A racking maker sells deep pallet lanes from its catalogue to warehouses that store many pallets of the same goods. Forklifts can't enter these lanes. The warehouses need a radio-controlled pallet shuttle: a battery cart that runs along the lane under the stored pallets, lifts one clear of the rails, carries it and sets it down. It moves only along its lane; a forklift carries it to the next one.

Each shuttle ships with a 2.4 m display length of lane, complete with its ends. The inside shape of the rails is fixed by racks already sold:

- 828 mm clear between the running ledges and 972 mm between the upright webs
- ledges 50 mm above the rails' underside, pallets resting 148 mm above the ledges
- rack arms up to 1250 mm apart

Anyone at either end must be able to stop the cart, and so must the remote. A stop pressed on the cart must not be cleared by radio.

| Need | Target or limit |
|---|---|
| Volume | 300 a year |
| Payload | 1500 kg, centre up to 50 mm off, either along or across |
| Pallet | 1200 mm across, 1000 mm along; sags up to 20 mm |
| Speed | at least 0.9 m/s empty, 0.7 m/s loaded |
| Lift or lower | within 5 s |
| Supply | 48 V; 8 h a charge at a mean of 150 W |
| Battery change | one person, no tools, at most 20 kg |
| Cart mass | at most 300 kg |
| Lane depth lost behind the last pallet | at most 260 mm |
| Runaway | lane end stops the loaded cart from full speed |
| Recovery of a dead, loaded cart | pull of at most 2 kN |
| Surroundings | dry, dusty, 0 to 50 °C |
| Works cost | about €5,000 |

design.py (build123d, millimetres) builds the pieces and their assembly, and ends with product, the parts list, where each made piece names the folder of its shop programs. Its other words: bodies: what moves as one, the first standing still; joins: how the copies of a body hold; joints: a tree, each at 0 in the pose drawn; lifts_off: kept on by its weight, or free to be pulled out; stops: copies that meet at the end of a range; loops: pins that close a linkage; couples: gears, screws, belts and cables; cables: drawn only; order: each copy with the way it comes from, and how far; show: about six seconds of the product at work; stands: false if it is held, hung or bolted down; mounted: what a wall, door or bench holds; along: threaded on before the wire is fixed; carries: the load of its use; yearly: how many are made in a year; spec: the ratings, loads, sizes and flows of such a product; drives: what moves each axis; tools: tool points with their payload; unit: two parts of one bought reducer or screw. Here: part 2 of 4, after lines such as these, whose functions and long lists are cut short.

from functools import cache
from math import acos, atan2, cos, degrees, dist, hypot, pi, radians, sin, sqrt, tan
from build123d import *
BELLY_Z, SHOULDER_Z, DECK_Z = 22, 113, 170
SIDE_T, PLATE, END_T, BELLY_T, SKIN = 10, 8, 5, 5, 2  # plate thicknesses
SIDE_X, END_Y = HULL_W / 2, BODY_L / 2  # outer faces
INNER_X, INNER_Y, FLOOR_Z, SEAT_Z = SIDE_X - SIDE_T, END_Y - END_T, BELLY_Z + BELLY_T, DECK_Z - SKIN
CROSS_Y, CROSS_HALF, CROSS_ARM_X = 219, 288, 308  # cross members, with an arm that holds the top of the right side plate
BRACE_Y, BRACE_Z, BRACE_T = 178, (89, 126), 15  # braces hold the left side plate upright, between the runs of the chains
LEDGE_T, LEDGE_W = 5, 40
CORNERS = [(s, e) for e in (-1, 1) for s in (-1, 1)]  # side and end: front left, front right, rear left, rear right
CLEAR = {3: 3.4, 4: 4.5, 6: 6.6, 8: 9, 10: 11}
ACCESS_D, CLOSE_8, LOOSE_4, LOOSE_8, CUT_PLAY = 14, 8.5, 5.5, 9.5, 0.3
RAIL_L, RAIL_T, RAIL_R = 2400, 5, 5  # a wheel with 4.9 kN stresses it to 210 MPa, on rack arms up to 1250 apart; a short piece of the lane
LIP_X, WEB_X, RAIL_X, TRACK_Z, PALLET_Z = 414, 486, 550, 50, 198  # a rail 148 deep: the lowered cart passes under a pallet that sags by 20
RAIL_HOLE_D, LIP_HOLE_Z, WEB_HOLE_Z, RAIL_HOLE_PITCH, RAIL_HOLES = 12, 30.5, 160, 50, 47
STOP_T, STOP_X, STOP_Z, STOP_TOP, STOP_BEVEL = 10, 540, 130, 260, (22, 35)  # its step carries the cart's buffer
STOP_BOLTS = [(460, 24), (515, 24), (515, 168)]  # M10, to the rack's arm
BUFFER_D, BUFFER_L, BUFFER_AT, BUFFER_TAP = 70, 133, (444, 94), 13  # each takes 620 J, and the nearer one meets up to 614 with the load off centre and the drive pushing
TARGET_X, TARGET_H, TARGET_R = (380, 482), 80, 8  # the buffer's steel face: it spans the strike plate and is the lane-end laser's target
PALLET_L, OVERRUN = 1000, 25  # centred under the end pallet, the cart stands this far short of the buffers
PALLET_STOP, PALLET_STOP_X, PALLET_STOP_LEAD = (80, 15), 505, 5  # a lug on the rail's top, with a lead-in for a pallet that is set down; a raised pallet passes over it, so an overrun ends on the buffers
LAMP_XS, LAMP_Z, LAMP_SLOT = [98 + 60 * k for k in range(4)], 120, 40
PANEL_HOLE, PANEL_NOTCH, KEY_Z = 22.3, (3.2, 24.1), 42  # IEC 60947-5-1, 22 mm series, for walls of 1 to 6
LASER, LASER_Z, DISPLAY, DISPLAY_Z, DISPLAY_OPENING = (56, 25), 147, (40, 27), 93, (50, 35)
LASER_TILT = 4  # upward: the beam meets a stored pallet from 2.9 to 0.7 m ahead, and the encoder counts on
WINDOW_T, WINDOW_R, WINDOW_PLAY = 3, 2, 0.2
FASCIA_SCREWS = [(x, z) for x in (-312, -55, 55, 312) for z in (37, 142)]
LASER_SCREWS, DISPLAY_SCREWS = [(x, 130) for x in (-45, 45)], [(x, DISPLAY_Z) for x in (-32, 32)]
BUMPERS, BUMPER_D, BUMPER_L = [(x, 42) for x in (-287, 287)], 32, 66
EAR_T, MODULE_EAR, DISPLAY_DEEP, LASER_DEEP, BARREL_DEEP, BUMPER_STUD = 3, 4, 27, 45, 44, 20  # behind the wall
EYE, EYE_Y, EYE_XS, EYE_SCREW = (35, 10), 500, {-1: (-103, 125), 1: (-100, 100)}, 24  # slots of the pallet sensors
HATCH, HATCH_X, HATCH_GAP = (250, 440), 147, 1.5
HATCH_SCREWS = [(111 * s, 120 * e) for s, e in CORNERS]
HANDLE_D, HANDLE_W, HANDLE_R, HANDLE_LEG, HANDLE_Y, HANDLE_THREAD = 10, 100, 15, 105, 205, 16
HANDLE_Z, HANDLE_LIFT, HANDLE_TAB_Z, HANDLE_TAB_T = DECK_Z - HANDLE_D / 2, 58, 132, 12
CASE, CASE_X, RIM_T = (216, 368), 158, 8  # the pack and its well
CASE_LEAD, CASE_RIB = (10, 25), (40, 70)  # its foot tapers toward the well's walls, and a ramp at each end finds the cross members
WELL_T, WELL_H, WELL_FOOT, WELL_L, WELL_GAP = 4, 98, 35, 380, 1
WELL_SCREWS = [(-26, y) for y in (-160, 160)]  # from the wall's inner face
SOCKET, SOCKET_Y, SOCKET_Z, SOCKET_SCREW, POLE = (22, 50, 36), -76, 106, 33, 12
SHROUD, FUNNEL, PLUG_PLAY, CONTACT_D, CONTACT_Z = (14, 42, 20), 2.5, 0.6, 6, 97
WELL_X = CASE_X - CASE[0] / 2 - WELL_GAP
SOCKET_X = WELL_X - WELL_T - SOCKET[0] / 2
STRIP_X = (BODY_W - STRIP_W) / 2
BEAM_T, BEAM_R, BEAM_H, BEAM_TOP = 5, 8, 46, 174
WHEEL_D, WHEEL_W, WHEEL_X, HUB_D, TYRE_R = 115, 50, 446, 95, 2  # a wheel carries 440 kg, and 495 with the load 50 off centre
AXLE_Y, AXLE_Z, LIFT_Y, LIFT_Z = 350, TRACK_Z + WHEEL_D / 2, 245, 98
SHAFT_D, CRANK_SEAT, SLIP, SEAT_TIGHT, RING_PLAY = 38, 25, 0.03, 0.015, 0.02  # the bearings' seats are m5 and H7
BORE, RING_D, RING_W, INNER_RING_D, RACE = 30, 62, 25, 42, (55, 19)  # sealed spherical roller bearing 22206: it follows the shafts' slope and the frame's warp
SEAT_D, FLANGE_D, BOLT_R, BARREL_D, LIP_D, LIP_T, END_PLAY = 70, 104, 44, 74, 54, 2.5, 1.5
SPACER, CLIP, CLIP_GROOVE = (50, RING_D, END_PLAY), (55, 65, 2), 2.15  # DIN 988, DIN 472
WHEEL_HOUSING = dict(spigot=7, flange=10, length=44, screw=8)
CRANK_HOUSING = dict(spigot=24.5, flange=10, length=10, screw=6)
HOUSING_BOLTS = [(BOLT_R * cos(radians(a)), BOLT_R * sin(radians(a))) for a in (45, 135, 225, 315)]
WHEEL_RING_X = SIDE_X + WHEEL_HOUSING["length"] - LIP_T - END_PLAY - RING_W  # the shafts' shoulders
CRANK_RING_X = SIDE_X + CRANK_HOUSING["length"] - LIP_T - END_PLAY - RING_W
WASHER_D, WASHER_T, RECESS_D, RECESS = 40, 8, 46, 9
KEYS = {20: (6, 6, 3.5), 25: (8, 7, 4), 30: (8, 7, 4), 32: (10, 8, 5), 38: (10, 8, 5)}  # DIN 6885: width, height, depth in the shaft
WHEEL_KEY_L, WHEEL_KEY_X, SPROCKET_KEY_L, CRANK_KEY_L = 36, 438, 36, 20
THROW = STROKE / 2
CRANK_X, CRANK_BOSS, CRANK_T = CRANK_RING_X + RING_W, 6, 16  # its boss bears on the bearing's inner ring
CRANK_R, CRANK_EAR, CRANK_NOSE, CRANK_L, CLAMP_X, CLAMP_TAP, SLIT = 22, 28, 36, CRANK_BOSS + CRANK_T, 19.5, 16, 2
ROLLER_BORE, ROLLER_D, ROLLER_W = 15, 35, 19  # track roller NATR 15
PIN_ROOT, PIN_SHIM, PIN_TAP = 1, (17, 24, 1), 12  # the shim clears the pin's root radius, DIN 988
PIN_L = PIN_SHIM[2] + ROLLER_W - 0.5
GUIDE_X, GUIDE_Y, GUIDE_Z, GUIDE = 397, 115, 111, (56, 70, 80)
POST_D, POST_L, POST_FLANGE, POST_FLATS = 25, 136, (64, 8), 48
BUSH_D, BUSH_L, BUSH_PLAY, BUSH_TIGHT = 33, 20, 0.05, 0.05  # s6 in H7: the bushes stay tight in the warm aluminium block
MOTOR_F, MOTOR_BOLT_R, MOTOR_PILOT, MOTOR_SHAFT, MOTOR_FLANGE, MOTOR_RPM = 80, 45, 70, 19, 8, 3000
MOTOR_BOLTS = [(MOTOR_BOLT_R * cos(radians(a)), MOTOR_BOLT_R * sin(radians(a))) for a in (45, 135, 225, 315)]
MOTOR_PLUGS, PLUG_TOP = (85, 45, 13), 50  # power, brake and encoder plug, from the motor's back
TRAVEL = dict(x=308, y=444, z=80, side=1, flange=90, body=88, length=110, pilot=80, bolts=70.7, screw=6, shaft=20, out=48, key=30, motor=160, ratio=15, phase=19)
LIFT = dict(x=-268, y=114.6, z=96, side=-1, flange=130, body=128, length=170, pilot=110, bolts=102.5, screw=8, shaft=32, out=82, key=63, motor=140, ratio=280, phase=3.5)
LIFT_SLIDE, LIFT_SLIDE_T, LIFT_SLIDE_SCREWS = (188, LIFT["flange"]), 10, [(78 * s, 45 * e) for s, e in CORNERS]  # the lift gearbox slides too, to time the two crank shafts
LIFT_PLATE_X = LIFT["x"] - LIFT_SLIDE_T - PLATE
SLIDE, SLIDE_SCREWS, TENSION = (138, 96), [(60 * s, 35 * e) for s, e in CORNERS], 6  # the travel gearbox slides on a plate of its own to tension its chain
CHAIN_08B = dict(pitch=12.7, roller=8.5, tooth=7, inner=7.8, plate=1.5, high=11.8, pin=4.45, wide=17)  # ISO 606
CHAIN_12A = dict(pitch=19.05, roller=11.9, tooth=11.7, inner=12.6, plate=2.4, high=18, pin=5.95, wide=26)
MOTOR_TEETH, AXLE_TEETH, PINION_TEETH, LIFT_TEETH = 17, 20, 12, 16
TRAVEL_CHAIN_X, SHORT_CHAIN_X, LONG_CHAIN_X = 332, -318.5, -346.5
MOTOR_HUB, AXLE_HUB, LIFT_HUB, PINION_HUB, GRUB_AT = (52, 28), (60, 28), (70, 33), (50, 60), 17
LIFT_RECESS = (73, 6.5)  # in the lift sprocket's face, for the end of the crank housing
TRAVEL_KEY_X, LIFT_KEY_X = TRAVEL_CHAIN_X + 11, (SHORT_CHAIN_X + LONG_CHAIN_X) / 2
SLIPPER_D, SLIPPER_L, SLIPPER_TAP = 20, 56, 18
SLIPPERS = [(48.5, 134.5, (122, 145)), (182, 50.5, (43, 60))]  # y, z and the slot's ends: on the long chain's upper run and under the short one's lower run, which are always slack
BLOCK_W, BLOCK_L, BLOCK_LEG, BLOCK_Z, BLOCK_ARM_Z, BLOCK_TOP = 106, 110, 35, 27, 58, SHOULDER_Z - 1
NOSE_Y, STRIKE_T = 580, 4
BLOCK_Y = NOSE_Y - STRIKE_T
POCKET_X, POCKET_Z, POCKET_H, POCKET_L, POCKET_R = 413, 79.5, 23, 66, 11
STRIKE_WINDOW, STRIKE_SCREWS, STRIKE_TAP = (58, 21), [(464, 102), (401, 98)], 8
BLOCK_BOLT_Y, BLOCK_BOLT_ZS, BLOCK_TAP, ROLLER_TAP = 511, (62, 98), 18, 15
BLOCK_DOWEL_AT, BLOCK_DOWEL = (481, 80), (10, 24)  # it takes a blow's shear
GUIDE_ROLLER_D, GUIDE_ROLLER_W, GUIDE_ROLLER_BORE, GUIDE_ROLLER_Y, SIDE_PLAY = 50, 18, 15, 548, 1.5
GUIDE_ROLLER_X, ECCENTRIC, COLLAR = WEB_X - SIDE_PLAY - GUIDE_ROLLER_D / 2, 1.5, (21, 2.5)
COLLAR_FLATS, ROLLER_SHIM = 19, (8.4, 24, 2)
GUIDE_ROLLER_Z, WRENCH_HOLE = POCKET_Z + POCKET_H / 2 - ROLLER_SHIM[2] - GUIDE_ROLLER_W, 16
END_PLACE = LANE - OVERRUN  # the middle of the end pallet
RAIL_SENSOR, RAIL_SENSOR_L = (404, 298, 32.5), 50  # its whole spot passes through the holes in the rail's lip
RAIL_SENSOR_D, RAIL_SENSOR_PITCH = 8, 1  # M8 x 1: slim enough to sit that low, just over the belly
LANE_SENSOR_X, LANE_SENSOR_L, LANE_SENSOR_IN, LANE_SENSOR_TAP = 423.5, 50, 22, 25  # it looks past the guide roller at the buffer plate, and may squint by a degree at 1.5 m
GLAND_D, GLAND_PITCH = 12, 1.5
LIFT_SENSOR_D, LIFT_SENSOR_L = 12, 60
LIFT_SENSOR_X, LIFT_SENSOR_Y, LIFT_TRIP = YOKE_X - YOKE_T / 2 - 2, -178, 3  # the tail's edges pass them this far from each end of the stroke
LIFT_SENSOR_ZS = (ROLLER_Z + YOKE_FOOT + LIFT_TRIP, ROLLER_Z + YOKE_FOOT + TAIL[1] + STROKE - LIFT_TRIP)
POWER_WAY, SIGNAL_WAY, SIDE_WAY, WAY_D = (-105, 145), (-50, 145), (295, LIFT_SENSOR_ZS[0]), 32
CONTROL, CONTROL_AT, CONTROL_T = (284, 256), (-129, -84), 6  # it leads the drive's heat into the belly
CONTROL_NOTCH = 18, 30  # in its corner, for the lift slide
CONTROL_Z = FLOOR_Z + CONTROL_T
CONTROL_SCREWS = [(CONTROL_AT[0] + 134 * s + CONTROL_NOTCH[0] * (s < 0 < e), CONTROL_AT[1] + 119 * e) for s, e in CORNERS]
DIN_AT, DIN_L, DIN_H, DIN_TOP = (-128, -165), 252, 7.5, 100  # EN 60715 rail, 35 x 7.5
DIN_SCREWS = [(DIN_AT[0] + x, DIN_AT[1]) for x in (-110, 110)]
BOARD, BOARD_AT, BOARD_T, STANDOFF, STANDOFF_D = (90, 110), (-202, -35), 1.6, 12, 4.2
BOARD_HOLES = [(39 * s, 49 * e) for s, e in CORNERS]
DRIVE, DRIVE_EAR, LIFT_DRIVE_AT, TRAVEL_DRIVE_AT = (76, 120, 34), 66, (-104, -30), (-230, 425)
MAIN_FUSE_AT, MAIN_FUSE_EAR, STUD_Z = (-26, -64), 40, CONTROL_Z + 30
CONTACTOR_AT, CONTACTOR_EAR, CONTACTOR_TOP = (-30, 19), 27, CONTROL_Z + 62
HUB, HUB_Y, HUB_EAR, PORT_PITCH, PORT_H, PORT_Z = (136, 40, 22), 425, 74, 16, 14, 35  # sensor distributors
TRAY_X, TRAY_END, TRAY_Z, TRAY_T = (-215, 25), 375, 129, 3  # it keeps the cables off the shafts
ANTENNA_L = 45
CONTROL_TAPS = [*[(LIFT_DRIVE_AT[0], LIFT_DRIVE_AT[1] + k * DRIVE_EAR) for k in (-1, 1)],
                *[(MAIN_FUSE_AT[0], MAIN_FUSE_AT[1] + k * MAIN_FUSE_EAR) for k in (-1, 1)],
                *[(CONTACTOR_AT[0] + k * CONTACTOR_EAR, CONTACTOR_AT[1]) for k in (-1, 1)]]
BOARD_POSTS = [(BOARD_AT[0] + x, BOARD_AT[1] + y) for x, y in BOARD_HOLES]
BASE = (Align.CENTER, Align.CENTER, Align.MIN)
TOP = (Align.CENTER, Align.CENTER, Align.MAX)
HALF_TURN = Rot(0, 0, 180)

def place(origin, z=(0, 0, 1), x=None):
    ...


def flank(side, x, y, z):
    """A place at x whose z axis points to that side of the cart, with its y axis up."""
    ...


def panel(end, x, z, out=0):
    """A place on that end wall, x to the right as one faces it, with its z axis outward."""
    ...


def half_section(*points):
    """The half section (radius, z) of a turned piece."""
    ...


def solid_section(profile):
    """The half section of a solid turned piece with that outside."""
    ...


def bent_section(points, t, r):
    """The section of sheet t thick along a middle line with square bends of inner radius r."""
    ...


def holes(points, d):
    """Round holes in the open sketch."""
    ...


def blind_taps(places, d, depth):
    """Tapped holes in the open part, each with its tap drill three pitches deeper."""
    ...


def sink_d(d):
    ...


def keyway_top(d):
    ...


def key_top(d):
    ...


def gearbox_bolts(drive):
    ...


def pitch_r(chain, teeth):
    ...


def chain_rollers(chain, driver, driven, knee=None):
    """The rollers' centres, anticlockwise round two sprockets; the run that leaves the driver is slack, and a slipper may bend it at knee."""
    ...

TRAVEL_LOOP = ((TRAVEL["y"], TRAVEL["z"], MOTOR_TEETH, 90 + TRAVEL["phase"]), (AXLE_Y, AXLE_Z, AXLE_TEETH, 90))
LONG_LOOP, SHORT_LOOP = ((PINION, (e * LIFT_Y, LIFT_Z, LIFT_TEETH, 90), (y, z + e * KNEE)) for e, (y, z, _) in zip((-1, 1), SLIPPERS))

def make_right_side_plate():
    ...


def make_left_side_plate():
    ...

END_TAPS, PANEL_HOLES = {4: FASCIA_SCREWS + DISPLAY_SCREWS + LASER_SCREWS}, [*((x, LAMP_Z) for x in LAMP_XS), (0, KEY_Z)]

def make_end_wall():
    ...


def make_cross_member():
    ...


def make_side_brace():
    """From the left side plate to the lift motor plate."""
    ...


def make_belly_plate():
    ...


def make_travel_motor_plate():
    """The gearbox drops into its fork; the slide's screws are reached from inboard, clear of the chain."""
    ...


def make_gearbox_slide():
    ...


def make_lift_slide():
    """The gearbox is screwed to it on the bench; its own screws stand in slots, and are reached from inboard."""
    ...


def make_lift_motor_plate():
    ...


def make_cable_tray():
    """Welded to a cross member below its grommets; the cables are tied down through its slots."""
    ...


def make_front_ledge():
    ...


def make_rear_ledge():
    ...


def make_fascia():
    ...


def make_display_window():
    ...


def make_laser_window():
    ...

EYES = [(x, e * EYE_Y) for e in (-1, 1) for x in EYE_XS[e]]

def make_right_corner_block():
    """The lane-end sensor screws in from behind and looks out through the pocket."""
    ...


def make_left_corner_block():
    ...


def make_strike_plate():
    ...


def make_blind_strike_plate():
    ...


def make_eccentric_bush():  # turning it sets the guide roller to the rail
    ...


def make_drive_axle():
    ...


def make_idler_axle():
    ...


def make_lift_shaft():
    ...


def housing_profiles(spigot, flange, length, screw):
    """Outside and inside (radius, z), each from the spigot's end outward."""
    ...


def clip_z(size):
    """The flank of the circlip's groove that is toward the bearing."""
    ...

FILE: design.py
def housing(size):
    outside, inside = housing_profiles(**size)
    with BuildPart() as part:
        revolve(half_section(*outside, *inside[::-1]), Axis.Z)
        with Locations((0, 0, clip_z(size))):
            Cylinder(CLIP[1] / 2, CLIP_GROOVE, align=TOP, mode=Mode.SUBTRACT)
        with Locations(*[(u, v, size["flange"]) for u, v in HOUSING_BOLTS]):
            if size["length"] > size["flange"]:
                Hole(CLEAR[size["screw"]] / 2)
            else:  # the crank sweeps over these screws
                CounterSinkHole(CLEAR[size["screw"]] / 2, sink_d(size["screw"]) / 2, counter_sink_angle=90)
    return part.part


@cache
def make_wheel_housing():
    return housing(WHEEL_HOUSING)


@cache
def make_crank_housing():
    return housing(CRANK_HOUSING)


WASHER_PROFILE = [(WASHER_D / 2 - 1, WASHER_T), (WASHER_D / 2, WASHER_T - 1), (WASHER_D / 2, 0)]


@cache
def make_end_washer():
    with BuildPart() as washer:
        revolve(solid_section(WASHER_PROFILE), Axis.Z)
        with Locations((0, 0, WASHER_T)):
            CounterSinkHole(CLEAR[10] / 2, sink_d(10) / 2, counter_sink_angle=90)
    return washer.part


def crank_outline():
    with BuildSketch() as outline:
        with Locations((-CRANK_R, CRANK_R)):
            Rectangle(CRANK_R + CRANK_EAR, CRANK_R + CRANK_NOSE, align=(Align.MIN, Align.MAX))
        fillet(outline.vertices().group_by(Axis.X)[0], CRANK_R - 1)
        fillet(outline.vertices().sort_by_distance((CRANK_EAR, -CRANK_NOSE, 0))[0], 16)
        fillet(outline.vertices().sort_by_distance((CRANK_EAR, CRANK_R, 0))[0], 2)
    return outline.sketch


CLAMP_AT, PIN_R = (CLAMP_X, CRANK_R, CRANK_BOSS + CRANK_T / 2), (ROLLER_BORE - SLIP) / 2
CRANK_GRUB_AT = (0, *CLAMP_AT[1:])


@cache
def make_crank():
    """One piece with its pin; a screw draws the slit hub shut on the keyed shaft, and a set screw keeps the key in."""
    with BuildPart() as crank:
        Cylinder(INNER_RING_D / 2, CRANK_BOSS, align=BASE)
        extrude(Pos(0, 0, CRANK_BOSS) * crank_outline(), amount=CRANK_T)
        with Locations((0, -THROW, CRANK_L)):
            Cylinder(PIN_R, PIN_L, align=BASE)
        fillet(crank.edges().filter_by(GeomType.CIRCLE).sort_by_distance((0, -THROW, CRANK_L))[0], PIN_ROOT)
        chamfer(crank.edges().group_by(Axis.Z)[-1], 0.5)
        blind_taps([(0, -THROW, CRANK_L + PIN_L)], 6, PIN_TAP)
        Hole(CRANK_SEAT / 2)
        chamfer(crank.edges().group_by(Axis.Z)[0].sort_by(SortBy.RADIUS)[0], 0.5)
        Box(KEYS[CRANK_SEAT][0], keyway_top(CRANK_SEAT), CRANK_L, align=(Align.CENTER, Align.MIN, Align.MIN), mode=Mode.SUBTRACT)
        Box(CRANK_EAR, SLIT, CRANK_L, align=(Align.MIN, Align.CENTER, Align.MIN), mode=Mode.SUBTRACT)
        with Locations(place(CLAMP_AT, (0, 1, 0))):
            Hole(CLEAR[8] / 2, CRANK_R)
        with Locations(place(CRANK_GRUB_AT, (0, 1, 0))):
            Hole(6 / 2, CRANK_R)
        blind_taps([place((CLAMP_X, -SLIT / 2, CLAMP_AT[2]), (0, 1, 0))], 8, CLAMP_TAP)
    return crank.part


@cache
def make_chain_slipper():
    with BuildPart() as slipper:
        Cylinder(SLIPPER_D / 2, SLIPPER_L, align=BASE)
        blind_taps([place((0, 0, 0), (0, 0, -1))], 8, SLIPPER_TAP)
    return slipper.part


# ================================================================ battery well, control plate, board
WELL_TAPS = [(SOCKET_Y + k * SOCKET_SCREW, SOCKET_Z - FLOOR_Z) for k in (-1, 1)]


@cache
def make_well_wall():
    """An angle; x = 0 is the face toward the pack."""
    with BuildPart() as wall:
        extrude(Plane.XZ * bent_section([(-WELL_FOOT, WELL_T / 2), (-WELL_T / 2, WELL_T / 2), (-WELL_T / 2, WELL_H)], WELL_T, WELL_T), amount=WELL_L / 2, both=True)
        with Locations(*WELL_SCREWS):
            Hole(LOOSE_4 / 2)
        with Locations(*[place((0, y, z), (1, 0, 0)) for y, z in WELL_TAPS]):
            Hole(4 / 2)
    return wall.part


def make_control_plate():
    with BuildPart() as plate:
        with BuildSketch():
            with Locations(CONTROL_AT):
                RectangleRounded(*CONTROL, 5)
                with Locations((-CONTROL[0] / 2, CONTROL[1] / 2)):
                    RectangleRounded(2 * CONTROL_NOTCH[0], 2 * CONTROL_NOTCH[1], 5, mode=Mode.SUBTRACT)
            holes(CONTROL_SCREWS, LOOSE_4)
            holes(CONTROL_TAPS + DIN_SCREWS, 4)
            holes(BOARD_POSTS, STANDOFF_D)
        extrude(amount=CONTROL_T)
    return plate.part


def make_brake_board():
    with BuildPart() as board:
        with BuildSketch():
            Rectangle(*BOARD)
            holes(BOARD_HOLES, 3.2)
        extrude(amount=BOARD_T)
    return board.part


# ================================================================ lane
RAIL_LINE = [(LIP_X + RAIL_T / 2, 0), (LIP_X + RAIL_T / 2, TRACK_Z - RAIL_T / 2), (WEB_X + RAIL_T / 2, TRACK_Z - RAIL_T / 2),
             (WEB_X + RAIL_T / 2, PALLET_Z - RAIL_T / 2), (RAIL_X, PALLET_Z - RAIL_T / 2)]
RAIL_HOLE_YS = [(k - RAIL_HOLES // 2) * RAIL_HOLE_PITCH for k in range(RAIL_HOLES)]


@cache
def make_rail():
    with BuildPart() as rail:
        extrude(Plane.XZ * bent_section(RAIL_LINE, RAIL_T, RAIL_R), amount=RAIL_L / 2, both=True)
        with Locations(*[place((x, y, z), (-1, 0, 0)) for x, z in ((LIP_X, LIP_HOLE_Z), (WEB_X, WEB_HOLE_Z)) for y in RAIL_HOLE_YS]):
            Hole(RAIL_HOLE_D / 2, 2 * RAIL_T)
    return rail.part


@cache
def make_end_stop():
    with BuildPart() as stop:
        with BuildSketch() as outline:
            Polygon((LIP_X, 0), (STOP_X, 0), (STOP_X, STOP_TOP), (WEB_X + STOP_BEVEL[0], STOP_TOP), (WEB_X, STOP_TOP - STOP_BEVEL[1]), (WEB_X, STOP_Z), (LIP_X, STOP_Z), align=None)
            fillet(outline.vertices(), 5)
            holes(STOP_BOLTS, CLEAR[10])
            holes([BUFFER_AT], 10)
        extrude(amount=STOP_T / 2, both=True)
    return stop.part


@cache
def make_pallet_stop():
    """x = 0 is the face that the end pallet stands against."""
    (long, high), lead = PALLET_STOP, PALLET_STOP_LEAD
    with BuildPart() as stop:
        with BuildSketch() as outline:
            Polygon((0, 0), (long, 0), (long, high), (lead, high), (0, high - lead), align=None)
            fillet(outline.vertices().filter_by_position(Axis.Y, high - lead, high), 5)
        extrude(amount=STOP_T / 2, both=True)
    return stop.part


@cache
def make_buffer_plate():
    """Its origin lies on the buffer's face, and x points toward the middle of the lane."""
    with BuildPart() as plate:
        with BuildSketch():
            with Locations((BUFFER_AT[0] - sum(TARGET_X) / 2, 0)):
                RectangleRounded(TARGET_X[1] - TARGET_X[0], TARGET_H, TARGET_R)
        extrude(amount=STOP_T)
        with Locations((0, 0, STOP_T)):
            CounterSinkHole(CLEAR[10] / 2, sink_d(10) / 2, counter_sink_angle=90)
    return plate.part


# ================================================================ standard parts
def hex_socket(across, z, depth):
    with BuildSketch(Plane.XY.offset(z)) as socket:
        RegularPolygon(across / 2, 6, major_radius=False)
    extrude(socket.sketch, amount=-depth, mode=Mode.SUBTRACT)


@cache
def cap_screw(d, length):
    head, across = {3: (5.5, 2.5), 5: (8.5, 4), 6: (10, 5), 8: (13, 6), 10: (16, 8)}[d]
    with BuildPart() as screw:
        Cylinder(head / 2, d, align=BASE)
        Cylinder(d / 2, length, align=TOP)
        hex_socket(across, d, d / 2)
    return screw.part


@cache
def button_screw(d, length, flange=None):
    head, high, across = {4: (7.6, 2.2, 2.5), 6: (10.5, 3.3, 4), 8: (14, 4.4, 5)}[d]
    with BuildPart() as screw:
        revolve(half_section((0, -length), (d / 2, -length), (d / 2, 0), (head / 2, 0), (head / 2, 0.15 * high), (0.42 * head, 0.5 * high), (0.22 * head, high), (0, high)), Axis.Z)
        if flange:
            Cylinder(flange[0] / 2, flange[1], align=BASE)
        hex_socket(across, high, high / 2)
    return screw.part


@cache
def sunk_screw(d, length):
    with BuildPart() as screw:
        revolve(half_section((0, -length), (d / 2, -length), (d / 2, (d - sink_d(d)) / 2), (sink_d(d) / 2, 0), (0, 0)), Axis.Z)
        hex_socket({3: 2, 4: 2.5, 6: 4, 8: 5, 10: 6}[d], 0, 0.4 * d)
    return screw.part


@cache
def set_screw(d, length):
    with BuildPart() as screw:
        Cylinder(d / 2, length, align=TOP)
        hex_socket(d / 2, 0, 2)
    return screw.part


@cache
def nut(d, across, high):
    with BuildPart() as part:
        with BuildSketch():
            RegularPolygon(across / 2, 6, major_radius=False)
            Circle(d / 2, mode=Mode.SUBTRACT)
        extrude(amount=high)
    return part.part


@cache
def ring(bore, outside, high):
    with BuildPart() as part:
        Cylinder(outside / 2, high, align=BASE)
        Hole(bore / 2)
    return part.part


@cache
def dowel(d, length):
    with BuildPart() as pin:
        Cylinder(d / 2, length, align=BASE)
        chamfer(pin.edges().filter_by(GeomType.CIRCLE), d / 10)
    return pin.part


@cache
def circlip():
    """For a bore, with an eye on each side of its gap; z = 0 is the face on the bearing."""
    with BuildPart() as clip:
        with BuildSketch():
            Circle(CLIP[1] / 2)
            Circle(CLIP[0] / 2, mode=Mode.SUBTRACT)
            Rectangle(12, CLIP[1], align=(Align.CENTER, Align.MIN), mode=Mode.SUBTRACT)
            with PolarLocations((CLIP[0] + 3) / 2, 2, 72, 72):
                Circle(2.5 / 2 + 2)
                Circle(2.5 / 2, mode=Mode.SUBTRACT)
        extrude(amount=-CLIP[2])
    return clip.part


@cache
def gland():
    with BuildPart() as part:
        revolve(half_section((3, -8), (GLAND_D / 2, -8), (GLAND_D / 2, 5.5), (8.3, 5.5), (8.3, 17), (6, 22), (3, 22)), Axis.Z)
        add(nut(GLAND_D, 15, 3.5))
    return part.part


@cache
def key(d, length, square_end=False):
    with BuildPart() as part:
        with BuildSketch():
            SlotOverall(length, KEYS[d][0])
            if square_end:
                Rectangle(length / 2, KEYS[d][0], align=(Align.MIN, Align.CENTER))
        extrude(amount=KEYS[d][1])
    return part.part


@cache
def sealed_outer_ring(bore, seal, outside, wide, edge=0.0):
    """The outer ring of a sealed bearing or roller, with its seals set back."""
    with BuildPart() as part:
        revolve(half_section((bore / 2, 0.6), (seal / 2, 0.6), (seal / 2, edge), (outside / 2, edge), (outside / 2, wide - edge),
                             (seal / 2, wide - edge), (seal / 2, wide - 0.6), (bore / 2, wide - 0.6)), Axis.Z)
    return part.part


def roller_set(play=0.0):
    """The room that a spherical bearing's rollers sweep; they hold its two rings together."""
    with BuildPart() as rollers:
        with Locations((0, 0, RING_W / 2)):
            Sphere(RACE[0] / 2 + play)
            Cylinder(RACE[0], RACE[1] + 2 * play, mode=Mode.INTERSECT)
    return rollers.part


def bearing_rings():
    with BuildPart() as inner:
        Cylinder(INNER_RING_D / 2, RING_W, align=BASE)
        add(roller_set())
        Hole(BORE / 2)
    with BuildPart() as outer:
        add(sealed_outer_ring(INNER_RING_D + 0.1, LIP_D, RING_D, RING_W))
        add(roller_set(0.05), mode=Mode.SUBTRACT)
    return inner.part, outer.part


def running_wheel():
    """The steel hub, whose boss bears on the bearing's inner ring, and the tyre that is cast on it."""
    back, side = WHEEL_RING_X + RING_W - WHEEL_X, WHEEL_W / 2
    with BuildPart() as hub:
        revolve(half_section((INNER_RING_D / 2, back), (INNER_RING_D / 2, -side), (HUB_D / 2, -side), (HUB_D / 2, side), (RECESS_D / 2, side),
                             (RECESS_D / 2, side - RECESS), (BORE / 2, side - RECESS), (BORE / 2, back + 0.5), (BORE / 2 + 0.5, back)), Axis.Z)
        Box(KEYS[BORE][0], keyway_top(BORE), 2 * WHEEL_W, align=(Align.CENTER, Align.MIN, Align.CENTER), mode=Mode.SUBTRACT)
    with BuildPart() as tyre:
        Cylinder(WHEEL_D / 2, WHEEL_W)
        fillet(tyre.edges().filter_by(GeomType.CIRCLE), TYRE_R)
        Hole(HUB_D / 2)
    return hub.part, tyre.part


def sprocket_teeth(chain, teeth):
    """ISO 606 teeth, with one toward +y, over the keyway."""
    r, seat = pitch_r(chain, teeth), chain["roller"] / 2 + 0.05
    flank_r, rise = chain["pitch"] - seat, radians(22)
    centres = [Vector(r, 0).rotate(Axis.Z, 90 + 360 * (k + 0.5) / teeth) for k in range(teeth + 2)]
    with BuildSketch() as outline:
        with BuildLine():
            for a, b, c in zip(centres, centres[1:], centres[2:]):
                along = (b - a).normalized()
                out = Vector(along.Y, -along.X)
                up = [b + (out * sin(t) - along * cos(t)) * flank_r for t in (0, rise / 2, rise)]
                down = [a + (out * sin(t) + along * cos(t)) * flank_r for t in (rise, rise / 2, 0)]
                ThreePointArc(*up)
                Line(up[-1], down[0])
                ThreePointArc(*down)
                ThreePointArc(down[-1], b * (1 - seat / r), b + (c - b).normalized() * seat)
        make_face()
    return outline.sketch


def sprocket(chain, teeth, bore, hub_d, hub_l, rows=(0,), grub=GRUB_AT, way=Vector(0, 1, 0), recess=None):
    with BuildPart() as wheel:
        for z in rows:
            extrude(Pos(0, 0, z) * sprocket_teeth(chain, teeth), amount=chain["tooth"] / 2, both=True)
        with Locations((0, 0, -chain["tooth"] / 2)):
            Cylinder(hub_d / 2, hub_l, align=BASE)
            if recess:
                Cylinder(recess[0] / 2, recess[1], align=BASE, mode=Mode.SUBTRACT)
        Hole(bore / 2)
        Box(KEYS[bore][0], keyway_top(bore), 4 * hub_l, align=(Align.CENTER, Align.MIN, Align.CENTER), mode=Mode.SUBTRACT)
        with Locations(place(way * (hub_d / 2) + (0, 0, grub), way)):
            Cylinder(6 / 2, hub_d / 2, align=TOP, mode=Mode.SUBTRACT)
    return wheel.part


def roller_chain(chain, wheels):
    rollers = chain_rollers(chain, *wheels)
    links = list(zip(rollers, rollers[1:] + rollers[:1]))
    with BuildPart() as loop:
        for layer in (0, 1):  # inner links, then outer links
            with BuildSketch(Plane.XY.offset(chain["inner"] / 2 + layer * chain["plate"])):
                for a, b in links[layer::2]:
                    with Locations((a + b) / 2):
                        SlotCenterToCenter((b - a).length, chain["high"] - layer, rotation=degrees(atan2((b - a).Y, (b - a).X)))
            extrude(amount=chain["plate"])
        mirror(about=Plane.XY)
        with Locations(*rollers):
            Cylinder(chain["roller"] / 2, chain["inner"])
            Cylinder(chain["pin"] / 2, chain["wide"])
    return loop.part


def gearbox_case(drive):
    """A planetary gearbox; z = 0 is its mounting face."""
    with BuildPart() as case:
        with BuildSketch():
            RectangleRounded(drive["flange"], drive["flange"], 6)
            holes(gearbox_bolts(drive), drive["screw"])
        extrude(amount=-14)
        Cylinder(drive["body"] / 2, drive["length"] - 28, align=TOP)
        Cylinder(drive["pilot"] / 2, 3, align=BASE)
        with BuildSketch(Plane.XY.offset(-drive["length"])):
            RectangleRounded(MOTOR_F, MOTOR_F, 5)
            holes(MOTOR_BOLTS, 5)
        extrude(amount=28)
        revolve(half_section((0, 3), (drive["shaft"] / 2 + 0.05, 3), (drive["shaft"] / 2 + 0.05, -20), (0.35 * drive["body"], -20), (0.35 * drive["body"], -60),
                             (15.05, -60), (15.05, 4 - drive["length"]), (MOTOR_PILOT / 2, 4 - drive["length"]), (MOTOR_PILOT / 2, -drive["length"]), (0, -drive["length"])),
                Axis.Z, mode=Mode.SUBTRACT)
    return case.part


def gearbox_output(drive):
    d = drive["shaft"]
    with BuildPart() as carrier:
        revolve(half_section((0, drive["out"]), (d / 2, drive["out"]), (d / 2, -20.1), (0.35 * drive["body"] - 1, -20.1), (0.35 * drive["body"] - 1, -50), (0, -50)), Axis.Z)
        with BuildSketch(Plane((0, d / 2 - KEYS[d][2], drive["out"] - 2 - drive["key"] / 2), x_dir=(0, 0, 1), z_dir=(0, 1, 0))):
            SlotOverall(drive["key"], KEYS[d][0])
        extrude(amount=KEYS[d][1])
    return carrier.part


def gearbox_input(drive):
    end = 5 - drive["length"]
    with BuildPart() as sun:
        revolve(half_section((0, -50.1), (20, -50.1), (20, -59.9), (15, -59.9), (15, end), (MOTOR_SHAFT / 2, end), (MOTOR_SHAFT / 2, end + 28), (0, end + 28)), Axis.Z)
        with Locations((0, 0, end)):
            Box(6, MOTOR_SHAFT / 2 + 2.8, 28, align=(Align.CENTER, Align.MIN, Align.MIN), mode=Mode.SUBTRACT)
    return sun.part


def motor_case(drive):
    """A servo motor: flange, stator, brake and encoder cap, each with its plug."""
    back = -drive["motor"]
    with BuildPart() as case:
        with BuildSketch():
            RectangleRounded(MOTOR_F, MOTOR_F, 5)
            holes(MOTOR_BOLTS, 5.5)
        extrude(amount=-MOTOR_FLANGE)
        with BuildSketch():
            RegularPolygon(MOTOR_F / 2 - 1, 8, major_radius=False, rotation=22.5)
        extrude(amount=back + 62)
        Cylinder(MOTOR_F / 2 - 2, -back - 26, align=TOP)
        Cylinder(MOTOR_F / 2 - 7, -back, align=TOP)
        Cylinder(MOTOR_PILOT / 2, 3, align=BASE)
        with Locations(*[place((0, PLUG_TOP, back + z), (0, 1, 0)) for z in MOTOR_PLUGS]):
            Cylinder(9, 22, align=TOP)
        r = MOTOR_SHAFT / 2 + 0.05
        revolve(half_section((0, 3), (r, 3), (r, -20), (21, -20), (21, back + 66), (r, back + 66), (r, back + 10), (0, back + 10)), Axis.Z, mode=Mode.SUBTRACT)
    return case.part


def motor_rotor(drive):
    back, r = -drive["motor"], MOTOR_SHAFT / 2
    with BuildPart() as rotor:
        revolve(half_section((0, 32), (r, 32), (r, -20.1), (20.5, -20.1), (20.5, back + 66.1), (r, back + 66.1), (r, back + 11), (0, back + 11)), Axis.Z)
        with Locations((0, 0, 8)):
            Box(6, r + 2.5, 22, align=(Align.CENTER, Align.MIN, Align.MIN))
    return rotor.part


def barrel(deep=BARREL_DEEP):
    """The threaded barrel, locating lug and terminals of a one-piece 22 mm panel device, in the open part."""
    Cylinder(22 / 2, END_T + 12, align=TOP)
    Cylinder(20 / 2, END_T + deep, align=TOP)
    Box(PANEL_NOTCH[0] - 0.3, PANEL_NOTCH[1] - PANEL_HOLE / 2 - 0.3, 2, align=(Align.CENTER, Align.MIN, Align.MAX))
    Cylinder(29 / 2, 3, align=BASE)


@cache
def lamp():
    with BuildPart() as part:
        barrel()
        Cylinder(26 / 2, 10, align=BASE)
        fillet(part.edges().group_by(Axis.Z)[-1], 5)
    return part.part


def key_switch():
    """With its key in, and the key's tag hanging below."""
    with BuildPart() as part:
        barrel()
        Cylinder(24 / 2, 10, align=BASE)
        chamfer(part.edges().group_by(Axis.Z)[-1], 1.5)
        with BuildSketch(Plane.YZ):
            with Locations((0, 19)):
                Circle(11)
        extrude(amount=1.2, both=True)
        with BuildSketch(Plane.XY.offset(21)):
            with Locations((3, -18)):
                SlotOverall(32, 26, rotation=100)
        extrude(amount=3)
    return part.part


@cache
def stop_button():
    with BuildPart() as part:
        barrel()
        revolve(half_section((0, 0), (11, 0), (11, 16), (20, 19), (20, 25), (14, 30), (0, 31)), Axis.Z)
    return part.part


@cache
def bumper():
    r = BUMPER_D / 2
    with BuildPart() as part:
        revolve(half_section((0, -BUMPER_STUD), (4, -BUMPER_STUD), (4, 0), (r - 1, 0), (r - 1, 12), (r - 4, 15), (r - 4, 40), (r, 43), (r, BUMPER_L - 4),
                             (r - 4, BUMPER_L), (7, BUMPER_L), (5, BUMPER_L - 3), (0, BUMPER_L - 3)), Axis.Z)
    return part.part


@cache
def stop_buffer():
    with BuildPart() as part:
        Cylinder(BUFFER_D / 2, BUFFER_L, align=BASE)
        Cylinder(10 / 2, STOP_T, align=TOP)
        with Locations((0, 0, BUFFER_L)):
            Hole(10 / 2, BUFFER_TAP)
    return part.part


@cache
def wall_module(pane, body, deep, screws, z, tilt=0):
    """A display or sensor on a flange, with its nose behind its window; z = 0 is the wall's inner face, and tilt raises its line of sight."""
    ears = [(u, v - z) for u, v in screws]
    with BuildPart() as part:
        Box(pane[0] - 3, pane[1] - 3, END_T - WINDOW_T - 0.5, align=BASE)
        with Locations(Location((0, 0, -MODULE_EAR / 2), (-tilt, 0, 0))):
            Box(*body, deep - MODULE_EAR / 2, align=TOP)
        with BuildSketch():
            high = body[1] / 2 + 1
            low = min(ears[0][1] - 6, -high)
            with Locations((0, low)):
                RectangleRounded(2 * ears[1][0] + 12, high - low, 3, align=(Align.CENTER, Align.MIN))
            holes(ears, CLEAR[4])
        extrude(amount=-MODULE_EAR)
    return part.part


@cache
def pallet_sensor():
    with BuildPart() as part:
        Box(2 * EYE_SCREW + 9, 16, 22, align=TOP)
        Box(EYE[0] - 3, EYE[1] - 2, LEDGE_T, align=BASE)
        with Locations((-EYE_SCREW, 0), (EYE_SCREW, 0)):
            Hole(3 / 2, 8)
    return part.part

@cache
def barrel_sensor(d, length):
    with BuildPart() as part:
        Cylinder(d / 2, length, align=TOP)
        chamfer(part.edges().filter_by(GeomType.CIRCLE), 0.5)
    return part.part


@cache
def grommet():
    r, z = WAY_D / 2, PLATE / 2
    with BuildPart() as part:
        revolve(half_section((r - 3, -z - 2), (r + 1, -z - 2), (r + 1.5, -z), (r, -z), (r, z), (r + 4, z), (r + 3, z + 2), (r - 3, z + 2)), Axis.Z)
    return part.part


def antenna():  # on the far end, shorter than the bumpers
    with BuildPart() as part:
        barrel()
        Cylinder(20 / 2, ANTENNA_L, align=BASE)
        fillet(part.edges().group_by(Axis.Z)[-1], 6)
    return part.part


def battery():
    """The pack in its steel case, with a rim for the hatch and tabs for the handles; z = 0 is its underside.

    Its contacts are sleeves, set back in the insulated nose at its side. Turned round, the nose lands on the cover and nothing live is touched.
    """
    top, x, end = SEAT_Z - FLOOR_Z, HATCH_X - CASE_X, CROSS_Y - PLATE / 2 - WELL_GAP
    nose, tab = SOCKET_Z + SOCKET[2] / 2 + 2 - FLOOR_Z, HANDLE_TAB_Z - FLOOR_Z
    with BuildPart() as pack:
        with BuildSketch(Plane.XZ):
            half = [(CASE[0] / 2 - CASE_LEAD[0], 0), (CASE[0] / 2, CASE_LEAD[1]), (CASE[0] / 2, top)]
            Polygon(*half, *[(-u, z) for u, z in half[::-1]], align=None)
        extrude(amount=CASE[1] / 2, both=True)
        with BuildSketch(Plane.YZ.offset(x)):
            half = [(CASE[1] / 2, 0), (end, CASE_RIB[1]), (end, tab)]
            Polygon(*half, *[(-v, z) for v, z in half[::-1]], align=None)
        extrude(amount=CASE_RIB[0] / 2, both=True)
        with Locations((x, 0, top)):
            Box(HATCH[0] - 8, CASE[1], RIM_T, align=TOP)
        with Locations((x, 0, tab)):
            Box(HANDLE_W + 2 * HANDLE_D, 2 * end, HANDLE_TAB_T, align=BASE)
            with GridLocations(HANDLE_W - 2 * HANDLE_R - 6, 0, 2, 1):
                Box(6, 2 * HANDLE_Y + HANDLE_D, HANDLE_Z - HANDLE_D / 2 - HANDLE_TAB_Z, align=BASE)  # the bars rest on these
            with GridLocations(HANDLE_W, 2 * HANDLE_Y, 2, 2):
                Hole(HANDLE_D / 2 + 0.25)
        with Locations((SOCKET_X - CASE_X, SOCKET_Y, nose)):
            with Locations((4, 0)):
                Box(SOCKET[0] + 8, SOCKET[1], top - nose - 1, align=BASE)
            Box(SHROUD[0] - PLUG_PLAY, SHROUD[1] - PLUG_PLAY, SHROUD[2] + 1, align=TOP)
            with Locations((0, -POLE), (0, POLE)):
                Cylinder(CONTACT_D / 2, SHROUD[2] + 1, align=TOP, mode=Mode.SUBTRACT)
        with Locations(*[(x + u, v, top) for u, v in HATCH_SCREWS]):
            Hole(4 / 2, RIM_T)
    return pack.part


def battery_socket():
    """Its funnel takes the pack's nose before the pins enter; it floats by 1.5 as sold, which is more than the pack's play in its well."""
    with BuildPart() as part:
        Box(*SOCKET)
        with Locations((0, 0, SOCKET[2] / 2)):
            Box(*SHROUD, align=TOP, mode=Mode.SUBTRACT)
        chamfer(part.faces().sort_by(Axis.Z)[-1].inner_wires()[0].edges(), FUNNEL)
        with Locations((SOCKET[0] / 2, 0, 0)):
            Box(WELL_T, 2 * SOCKET_SCREW + 14, 16, align=(Align.MAX, Align.CENTER, Align.CENTER))
        with Locations(*[place((0, k * SOCKET_SCREW, 0), (1, 0, 0)) for k in (-1, 1)]):
            Hole(CLEAR[4] / 2)
        with Locations(*[(0, k * POLE, CONTACT_Z - SOCKET_Z) for k in (-1, 1)]):
            add(socket_contact(), mode=Mode.SUBTRACT)
    return part.part


@cache
def socket_contact():
    """A pin that ends 5 below the socket's rim, with the barrel that its cable is crimped in."""
    with BuildPart() as part:
        Cylinder(CONTACT_D / 2, SOCKET_Z + SOCKET[2] / 2 - 5 - CONTACT_Z, align=BASE)
        chamfer(part.edges().group_by(Axis.Z)[-1], 1.5)
        with Locations(place((CONTACT_D / 2 + 1, 0, 0), (-1, 0, 0))):
            Cylinder(4, (SOCKET[0] + CONTACT_D) / 2 + 1, align=BASE)
    return part.part


def din_rail():
    with BuildPart() as part:
        with BuildSketch(Plane.YZ):
            half = [(13.5, 0), (13.5, DIN_H - 1), (17.5, DIN_H - 1), (17.5, DIN_H), (12.5, DIN_H), (12.5, 1)]
            Polygon(*half, *[(-y, z) for y, z in half[::-1]], align=None)
        extrude(amount=DIN_L / 2, both=True)
        with Locations(*[(x - DIN_AT[0], 0) for x, _ in DIN_SCREWS]):
            Hole(CLEAR[4] / 2)
    return part.part


def din_module(wide):
    """A module that clips on the rail, with a row of terminals on each side of its raised face."""
    top = DIN_TOP - CONTROL_Z
    with BuildPart() as part:
        with BuildSketch(Plane.YZ):
            half = [(17.55, DIN_H), (17.55, DIN_H - 1), (17, DIN_H - 1), (17.55, 4), (45, 4), (45, top), (22, top), (22, top + 8)]
            Polygon(*half, *[(-y, z) for y, z in half[::-1]], align=None)
        extrude(amount=wide / 2, both=True)
    return part.part


def ears(size, screws):
    """A mounting flange with its holes, in the open part."""
    with BuildSketch() as flange:
        RectangleRounded(*size, 3)
        holes(screws, CLEAR[4])
    extrude(flange.sketch, amount=EAR_T)


@cache
def servo_drive():
    with BuildPart() as part:
        ears((DRIVE[0], 2 * DRIVE_EAR + 12), [(0, -DRIVE_EAR), (0, DRIVE_EAR)])
        Box(DRIVE[0], DRIVE[1], DRIVE[2] - 8, align=BASE)
        with GridLocations(DRIVE[0] - 20, 0, 2, 1):
            Box(14, DRIVE[1] - 20, DRIVE[2], align=BASE)  # power and signal plugs
    return part.part


FUSE_STUDS = dict(plus=(-4, -2 * POLE), fused=(-4, 2 * POLE), minus=(20, 0))


def main_fuse():
    with BuildPart() as part:
        ears((24, 2 * MAIN_FUSE_EAR + 12), [(0, -MAIN_FUSE_EAR), (0, MAIN_FUSE_EAR)])
        with Locations((5, 0)):
            Box(46, 66, 20, align=BASE)
        with Locations(*FUSE_STUDS.values()):
            Cylinder(5, STUD_Z - CONTROL_Z, align=BASE)
    return part.part


def contactor():
    with BuildPart() as part:
        ears((2 * CONTACTOR_EAR + 12, 20), [(-CONTACTOR_EAR, 0), (CONTACTOR_EAR, 0)])
        Cylinder(20, CONTACTOR_TOP - CONTROL_Z - 10, align=BASE)
        with PolarLocations(POLE, 4):  # two main studs, the coil and the mirror contact
            Cylinder(4, CONTACTOR_TOP - CONTROL_Z, align=BASE)
    return part.part


TOP_PORTS = [(k - 3.5) * PORT_PITCH for k in range(8)]
SIDE_PORTS = (-56, -36, 0, 36, 56)


@cache
def distributor():
    """Eight sockets on top; four more and the trunk's toward +y."""
    with BuildPart() as part:
        ears((2 * HUB_EAR + 12, HUB[1]), [(-HUB_EAR, 0), (HUB_EAR, 0)])
        Box(*HUB, align=BASE)
        with Locations(*[(x, 0) for x in TOP_PORTS]):
            Cylinder(5, HUB[2] + PORT_H, align=BASE)
        with Locations(*[place((x, 0, PORT_Z - FLOOR_Z), (0, 1, 0)) for x in SIDE_PORTS]):
            Cylinder(6, HUB[1] / 2 + PORT_H, align=BASE)
    return part.part


# ================================================================ places
ENDS = (-1, 1)
STRIPS = [HALF_TURN * Pos(STRIP_X, 0, BEAM_TOP), Pos(STRIP_X, 0, BEAM_TOP)]
WELLS = [Pos(WELL_X, 0, FLOOR_Z), Pos(2 * CASE_X - WELL_X, 0, FLOOR_Z) * HALF_TURN]
TRAVEL_AT = flank(1, TRAVEL["x"], TRAVEL["y"], TRAVEL["z"])
LIFT_SLIDE_AT = flank(-1, LIFT["x"], LIFT["y"], LIFT["z"])
LIFT_AT = LIFT_SLIDE_AT * Rot(0, 0, -90)  # plugs toward the control plate
TRAVEL_OUT = TRAVEL_AT * Rot(0, 0, TRAVEL["phase"])
LIFT_OUT = LIFT_SLIDE_AT * Rot(0, 0, -LIFT["phase"])
TRAVEL_MOTOR_AT, LIFT_MOTOR_AT = TRAVEL_AT * Pos(0, 0, -TRAVEL["length"]), LIFT_AT * Pos(0, 0, -LIFT["length"])
MOTOR_SPROCKET_AT = TRAVEL_OUT * Pos(0, 0, TRAVEL_CHAIN_X - TRAVEL["x"])
PINION_AT, PINION_ROWS = LIFT_OUT * Pos(0, 0, LIFT["x"] - LONG_CHAIN_X) * Rot(0, 180, 0), (0, SHORT_CHAIN_X - LONG_CHAIN_X)
AXLE_SPROCKET_AT = flank(1, TRAVEL_CHAIN_X, AXLE_Y, AXLE_Z)
LIFT_SPROCKETS = [flank(1, LONG_CHAIN_X, -LIFT_Y, LIFT_Z), flank(-1, SHORT_CHAIN_X, LIFT_Y, LIFT_Z)]
GUIDES = [flank(s, s * SIDE_X, e * GUIDE_Y, GUIDE_Z) for s, e in CORNERS]
ROLLERS = [place((s * GUIDE_ROLLER_X, e * GUIDE_ROLLER_Y, GUIDE_ROLLER_Z), x=(-e, 0, 0)) for s, e in CORNERS]
SLIDE_CLAMPS = [TRAVEL_AT * place((u, v, -PLATE), (0, 0, -1)) for u, v in SLIDE_SCREWS]
LIFT_CLAMPS = [LIFT_SLIDE_AT * place((u, v, 0), (0, 0, -1)) for u, v in LIFT_SLIDE_SCREWS]
BUFFERS = [place((s * BUFFER_AT[0], e * RAIL_L / 2, BUFFER_AT[1]), (0, -e, 0), (-s, 0, 0)) for s, e in CORNERS]
LOCATED = [*[flank(1, WHEEL_RING_X, e * AXLE_Y, AXLE_Z) for e in ENDS], *[flank(-1, -CRANK_RING_X, e * LIFT_Y, LIFT_Z) for e in ENDS]]  # the locating bearings
SCREW_FLANGE = (17.8, 1.5)  # ISO 7380-2, M8
WASHER_6, WASHER_8, PIN_WASHER = (6.4, 12, 1.6), (8.4, 16, 1.6), (6.4, 18, 1.6)  # ISO 7089, ISO 7093


def on_axles(x):
    return [flank(s, s * x, e * AXLE_Y, AXLE_Z) for s, e in CORNERS]


def on_cranks(x, z=LIFT_Z):
    return [flank(s, s * x, e * LIFT_Y, z) for s, e in CORNERS]


def on_key(x, y, z, d, side=1):
    return place((x, y, z + d / 2 - KEYS[d][2]), x=(side, 0, 0))


def over_key(d, z, length):
    """The top of a set screw that bears on the key of a hub."""
    return place((0, key_top(d) + length, z), (0, 1, 0))


def facing(x, y, z, end, side):
    """A flat piece across the lane, with its x axis toward that side."""
    return place((x, end * y, z), (0, -side, 0), (side, 0, 0))


FLIP = Rot(180, 0, 0)

if __name__ == "__main__":
    m4x8, (bearing_inner, bearing_outer), (wheel_hub, tyre) = button_screw(4, 8), bearing_rings(), running_wheel()
    lift_sprocket, panel_nut, sensor_nut = sprocket(CHAIN_12A, LIFT_TEETH, SHAFT_D, *LIFT_HUB, recess=LIFT_RECESS), nut(22, 26, 5), nut(12, 18, 6)
    guide_bush = ring(POST_D + BUSH_PLAY, BUSH_D + BUSH_TIGHT, BUSH_L)
    display = wall_module(DISPLAY, (44, 32), DISPLAY_DEEP, tuple(DISPLAY_SCREWS), DISPLAY_Z)
    laser = wall_module(LASER, (54, 24), LASER_DEEP, tuple(LASER_SCREWS), LASER_Z, LASER_TILT)
    assembly = Compound(children=[
        *[turn * make_rail() for turn in (HALF_TURN, Location())],  # Rail
        *[facing(0, (RAIL_L + STOP_T) / 2, 0, e, s) * make_end_stop() for s, e in CORNERS],  # End stop
        *[flank(e, s * PALLET_STOP_X, e * (END_PLACE + PALLET_L / 2), PALLET_Z) * make_pallet_stop() for s, e in CORNERS],  # Pallet stop
        *[at * stop_buffer() for at in BUFFERS],  # Stop buffer
        *[at * Pos(0, 0, BUFFER_L) * make_buffer_plate() for at in BUFFERS],  # Buffer plate
        *[at * Pos(0, 0, BUFFER_L + STOP_T) * sunk_screw(10, 20) for at in BUFFERS],  # Buffer screw, thread lock

        Pos(0, 0, BELLY_Z) * make_belly_plate(),  # Belly plate-1
        flank(-1, -INNER_X, 0, 0) * make_left_side_plate(),  # Left side plate-1
        flank(1, INNER_X, 0, 0) * make_right_side_plate(),  # Right side plate-1
        *[panel(e, 0, 0, -END_T) * make_end_wall() for e in ENDS],  # End wall
        *[facing(0, CROSS_Y, 0, e, 1) * make_cross_member() for e in ENDS],  # Cross member
        flank(1, TRAVEL["x"] - PLATE, 0, 0) * make_travel_motor_plate(),  # Travel motor plate-1
        flank(1, LIFT_PLATE_X, 0, 0) * make_lift_motor_plate(),  # Lift motor plate-1
        *[facing(0, BRACE_Y, 0, e, 1) * make_side_brace() for e in ENDS],  # Side brace
        Pos(0, -EYE_Y, SEAT_Z - LEDGE_T) * make_front_ledge(),  # Front ledge-1
        Pos(0, EYE_Y, SEAT_Z - LEDGE_T) * make_rear_ledge(),  # Rear ledge-1
        *[place((0, 0, TRAY_Z + TRAY_T / 2), (0, 0, e), (1, 0, 0)) * make_cable_tray() for e in ENDS],  # Cable tray

        *[turn * Pos(SIDE_X, -BLOCK_Y, 0) * make_right_corner_block() for turn in (Location(), HALF_TURN)],  # Right corner block
        *[turn * Pos(-SIDE_X, -BLOCK_Y, 0) * make_left_corner_block() for turn in (Location(), HALF_TURN)],  # Left corner block
        *[flank(-s, s * INNER_X, e * BLOCK_BOLT_Y, z) * cap_screw(10, 25) for s, e in CORNERS for z in BLOCK_BOLT_ZS],  # Block screw
        *[flank(s, s * INNER_X, e * BLOCK_DOWEL_AT[0], BLOCK_DOWEL_AT[1]) * dowel(*BLOCK_DOWEL) for s, e in CORNERS],  # Block dowel
        *[place((-e * LANE_SENSOR_X, e * (BLOCK_Y - BLOCK_L + LANE_SENSOR_IN), POCKET_Z), (0, e, 0)) * barrel_sensor(18, LANE_SENSOR_L) for e in ENDS],  # Lane-end sensor
        *[place((-e * LANE_SENSOR_X, e * (BLOCK_Y - BLOCK_L), POCKET_Z), (0, -e, 0)) * nut(18, 24, 4) for e in ENDS],  # Lane-end sensor nut
        *[flank(-e, -e * SIDE_X, e * HUB_Y, POCKET_Z) * gland() for e in ENDS],  # Cable gland
        *[at * ring(GUIDE_ROLLER_BORE, 22, GUIDE_ROLLER_W) for at in ROLLERS],  # Guide roller bearing
        *[at * sealed_outer_ring(22.1, 35, GUIDE_ROLLER_D, GUIDE_ROLLER_W, 0.3) for at in ROLLERS],  # Guide roller
        *[at * make_eccentric_bush() for at in ROLLERS],  # Eccentric bush
        *[at * Pos(0, ECCENTRIC, GUIDE_ROLLER_W) * ring(*ROLLER_SHIM) for at in ROLLERS],  # Roller washer
        *[at * Pos(0, ECCENTRIC, -COLLAR[1]) * FLIP * cap_screw(8, 35) for at in ROLLERS],  # Roller screw
        *[panel(e, SIDE_X, 0, BLOCK_Y - END_Y) * make_strike_plate() for e in ENDS],  # Strike plate
        *[panel(e, -SIDE_X, 0, BLOCK_Y - END_Y) * make_blind_strike_plate() for e in ENDS],  # Blind strike plate
        *[place((s * x, e * NOSE_Y, z), (0, e, 0)) * sunk_screw(4, 10) for s, e in CORNERS for x, z in STRIKE_SCREWS],  # Strike screw, thread lock

        *[panel(e, 0, 0) * make_fascia() for e in ENDS],  # Fascia
        *[panel(e, x, z, SKIN) * m4x8 for e in ENDS for x, z in FASCIA_SCREWS],  # Fascia screw, thread lock
        *[panel(e, 0, DISPLAY_Z, -WINDOW_T) * make_display_window() for e in ENDS],  # Display window
        *[panel(e, 0, LASER_Z, -WINDOW_T) * make_laser_window() for e in ENDS],  # Laser window
        *[panel(e, 0, DISPLAY_Z, -END_T) * display for e in ENDS],  # Display
        *[panel(e, 0, LASER_Z, -END_T) * laser for e in ENDS],  # Distance laser
        *[panel(e, x, z, -END_T - MODULE_EAR) * FLIP * m4x8 for e in ENDS for x, z in DISPLAY_SCREWS + LASER_SCREWS],  # Module screw, thread lock
        panel(-1, LAMP_XS[0], LAMP_Z) * lamp(),  # Reset button-1
        panel(-1, LAMP_XS[1], LAMP_Z) * stop_button(),  # Emergency stop button-1
        panel(1, LAMP_XS[0], LAMP_Z) * lamp(),  # Green lamp-1
        panel(1, LAMP_XS[1], LAMP_Z) * lamp(),  # Red lamp-1
        *[panel(e, LAMP_XS[2], LAMP_Z) * lamp() for e in ENDS],  # Yellow lamp
        panel(-1, LAMP_XS[3], LAMP_Z) * lamp(),  # White lamp-1
        panel(1, LAMP_XS[3], LAMP_Z) * antenna(),  # Antenna-1
        panel(-1, 0, KEY_Z) * key_switch(),  # Key switch-1
        panel(1, 0, KEY_Z) * stop_button(),  # Emergency stop button-2
        *[panel(e, x, z, -END_T) * FLIP * panel_nut for e in ENDS for x, z in PANEL_HOLES],  # Panel nut
        *[panel(e, x, z, SKIN) * bumper() for e in ENDS for x, z in BUMPERS],  # Bumper
        *[panel(e, x, z, -END_T) * FLIP * nut(8, 13, 9.2) for e in ENDS for x, z in BUMPERS],  # Bumper nut
        *[Pos(x, y, SEAT_Z - LEDGE_T) * pallet_sensor() for x, y in EYES],  # Pallet sensor
        *[Pos(x + k * EYE_SCREW, y, SEAT_Z) * sunk_screw(3, 10) for x, y in EYES for k in (-1, 1)],  # Sensor screw
        *[flank(s, s * RAIL_SENSOR[0], e * RAIL_SENSOR[1], RAIL_SENSOR[2]) * barrel_sensor(RAIL_SENSOR_D, RAIL_SENSOR_L) for s, e in CORNERS],  # Rail sensor
        *[flank(1, LIFT_SENSOR_X, LIFT_SENSOR_Y, z) * barrel_sensor(LIFT_SENSOR_D, LIFT_SENSOR_L) for z in LIFT_SENSOR_ZS],  # Lift sensor
        *[flank(s, s * SIDE_X, e * RAIL_SENSOR[1], RAIL_SENSOR[2]) * nut(RAIL_SENSOR_D, 13, 4) for s, e in CORNERS],  # Rail sensor nut
        *[flank(1, SIDE_X, LIFT_SENSOR_Y, z) * sensor_nut for z in LIFT_SENSOR_ZS],  # Sensor nut

        TRAVEL_AT * gearbox_case(TRAVEL),  # Travel gearbox-1
        TRAVEL_OUT * gearbox_output(TRAVEL),  # Travel gearbox output-1
        TRAVEL_AT * gearbox_input(TRAVEL),  # Travel gearbox input-1
        TRAVEL_MOTOR_AT * motor_case(TRAVEL),  # Travel motor-1
        TRAVEL_MOTOR_AT * motor_rotor(TRAVEL),  # Travel rotor-1
        LIFT_AT * gearbox_case(LIFT),  # Lift gearbox-1
        LIFT_OUT * gearbox_output(LIFT),  # Lift gearbox output-1
        LIFT_AT * gearbox_input(LIFT),  # Lift gearbox input-1
        LIFT_MOTOR_AT * motor_case(LIFT),  # Lift motor-1
        LIFT_MOTOR_AT * motor_rotor(LIFT),  # Lift rotor-1
        *[at * Pos(u, v, -MOTOR_FLANGE) * FLIP * cap_screw(5, 20) for at in (TRAVEL_MOTOR_AT, LIFT_MOTOR_AT) for u, v in MOTOR_BOLTS],  # Motor screw
        TRAVEL_AT * make_gearbox_slide(),  # Gearbox slide-1
        *[at * ring(*WASHER_6) for at in SLIDE_CLAMPS],  # Slide washer
        *[at * Pos(0, 0, WASHER_6[2]) * cap_screw(6, 16) for at in SLIDE_CLAMPS],  # Slide screw
        *[TRAVEL_AT * Pos(u, v, PLATE) * sunk_screw(6, 20) for u, v in gearbox_bolts(TRAVEL)],  # Travel gearbox screw
        LIFT_SLIDE_AT * make_lift_slide(),  # Lift slide-1
        *[LIFT_AT * Pos(u, v, LIFT_SLIDE_T) * sunk_screw(8, 20) for u, v in gearbox_bolts(LIFT)],  # Lift gearbox screw
        *[at * ring(*WASHER_8) for at in LIFT_CLAMPS],  # Lift slide washer
        *[at * Pos(0, 0, WASHER_8[2]) * cap_screw(8, 20) for at in LIFT_CLAMPS],  # Lift slide screw
        MOTOR_SPROCKET_AT * sprocket(CHAIN_08B, MOTOR_TEETH, TRAVEL["shaft"], *MOTOR_HUB),  # Motor sprocket-1
        AXLE_SPROCKET_AT * sprocket(CHAIN_08B, AXLE_TEETH, SHAFT_D, *AXLE_HUB),  # Axle sprocket-1
        PINION_AT * sprocket(CHAIN_12A, PINION_TEETH, LIFT["shaft"], *PINION_HUB, PINION_ROWS, PINION_ROWS[1] / 2, Vector(1, 0, 0)),  # Double sprocket-1
        *[at * lift_sprocket for at in LIFT_SPROCKETS],  # Lift sprocket
        flank(1, TRAVEL_CHAIN_X, 0, 0) * roller_chain(CHAIN_08B, TRAVEL_LOOP),  # Travel chain-1
        flank(1, LONG_CHAIN_X, 0, 0) * roller_chain(CHAIN_12A, LONG_LOOP),  # Long lift chain-1
        flank(1, SHORT_CHAIN_X, 0, 0) * roller_chain(CHAIN_12A, SHORT_LOOP),  # Short lift chain-1
        PINION_AT * place((LIFT["shaft"] / 2 + 8, 0, PINION_ROWS[1] / 2), (1, 0, 0)) * set_screw(6, 8),  # Short set screw, thread lock-1
        MOTOR_SPROCKET_AT * over_key(TRAVEL["shaft"], GRUB_AT, 10) * set_screw(6, 10),  # Set screw, thread lock-1
        *[at * over_key(SHAFT_D, GRUB_AT, 10) * set_screw(6, 10) for at in (AXLE_SPROCKET_AT, *LIFT_SPROCKETS)],  # Set screw, thread lock
        *[flank(1, -INNER_X, y, z) * make_chain_slipper() for y, z, _ in SLIPPERS],  # Chain slipper
        *[flank(-1, -SIDE_X, y, z) * ring(*WASHER_8) for y, z, _ in SLIPPERS],  # Slipper washer
        *[flank(-1, -SIDE_X - WASHER_8[2], y, z) * cap_screw(8, 25) for y, z, _ in SLIPPERS],  # Slipper screw

        flank(1, 0, -AXLE_Y, AXLE_Z) * make_idler_axle(),  # Idler axle-1
        flank(1, 0, AXLE_Y, AXLE_Z) * make_drive_axle(),  # Drive axle-1
        *[flank(1, 0, e * LIFT_Y, LIFT_Z) * make_lift_shaft() for e in ENDS],  # Lift shaft
        *[on_key(*at, SHAFT_D) * key(SHAFT_D, SPROCKET_KEY_L) for at in ((TRAVEL_KEY_X, AXLE_Y, AXLE_Z), *[(LIFT_KEY_X, e * LIFT_Y, LIFT_Z) for e in ENDS])],  # Sprocket key
        *[at * bearing_inner for at in on_axles(WHEEL_RING_X) + on_cranks(CRANK_RING_X)],  # Bearing inner ring
        *[at * bearing_outer for at in on_axles(WHEEL_RING_X) + on_cranks(CRANK_RING_X)],  # Bearing outer ring
        *[at * Pos(0, 0, RING_W) * ring(*SPACER) for at in LOCATED],  # Bearing spacer
        *[at * circlip() for at in LOCATED],  # Circlip
        *[at * make_wheel_housing() for at in on_axles(SIDE_X)],  # Wheel housing
        *[at * Pos(u, v) * cap_screw(8, 20) for at in on_axles(SIDE_X + WHEEL_HOUSING["flange"]) for u, v in HOUSING_BOLTS],  # Wheel housing screw
        *[at * make_crank_housing() for at in on_cranks(SIDE_X)],  # Crank housing
        *[at * Pos(u, v) * sunk_screw(6, 20) for at in on_cranks(SIDE_X + CRANK_HOUSING["flange"]) for u, v in HOUSING_BOLTS],  # Crank housing screw
        *[on_key(s * WHEEL_KEY_X, e * AXLE_Y, AXLE_Z, BORE) * key(BORE, WHEEL_KEY_L) for s, e in CORNERS],  # Wheel key
        *[at * wheel_hub for at in on_axles(WHEEL_X)],  # Wheel hub
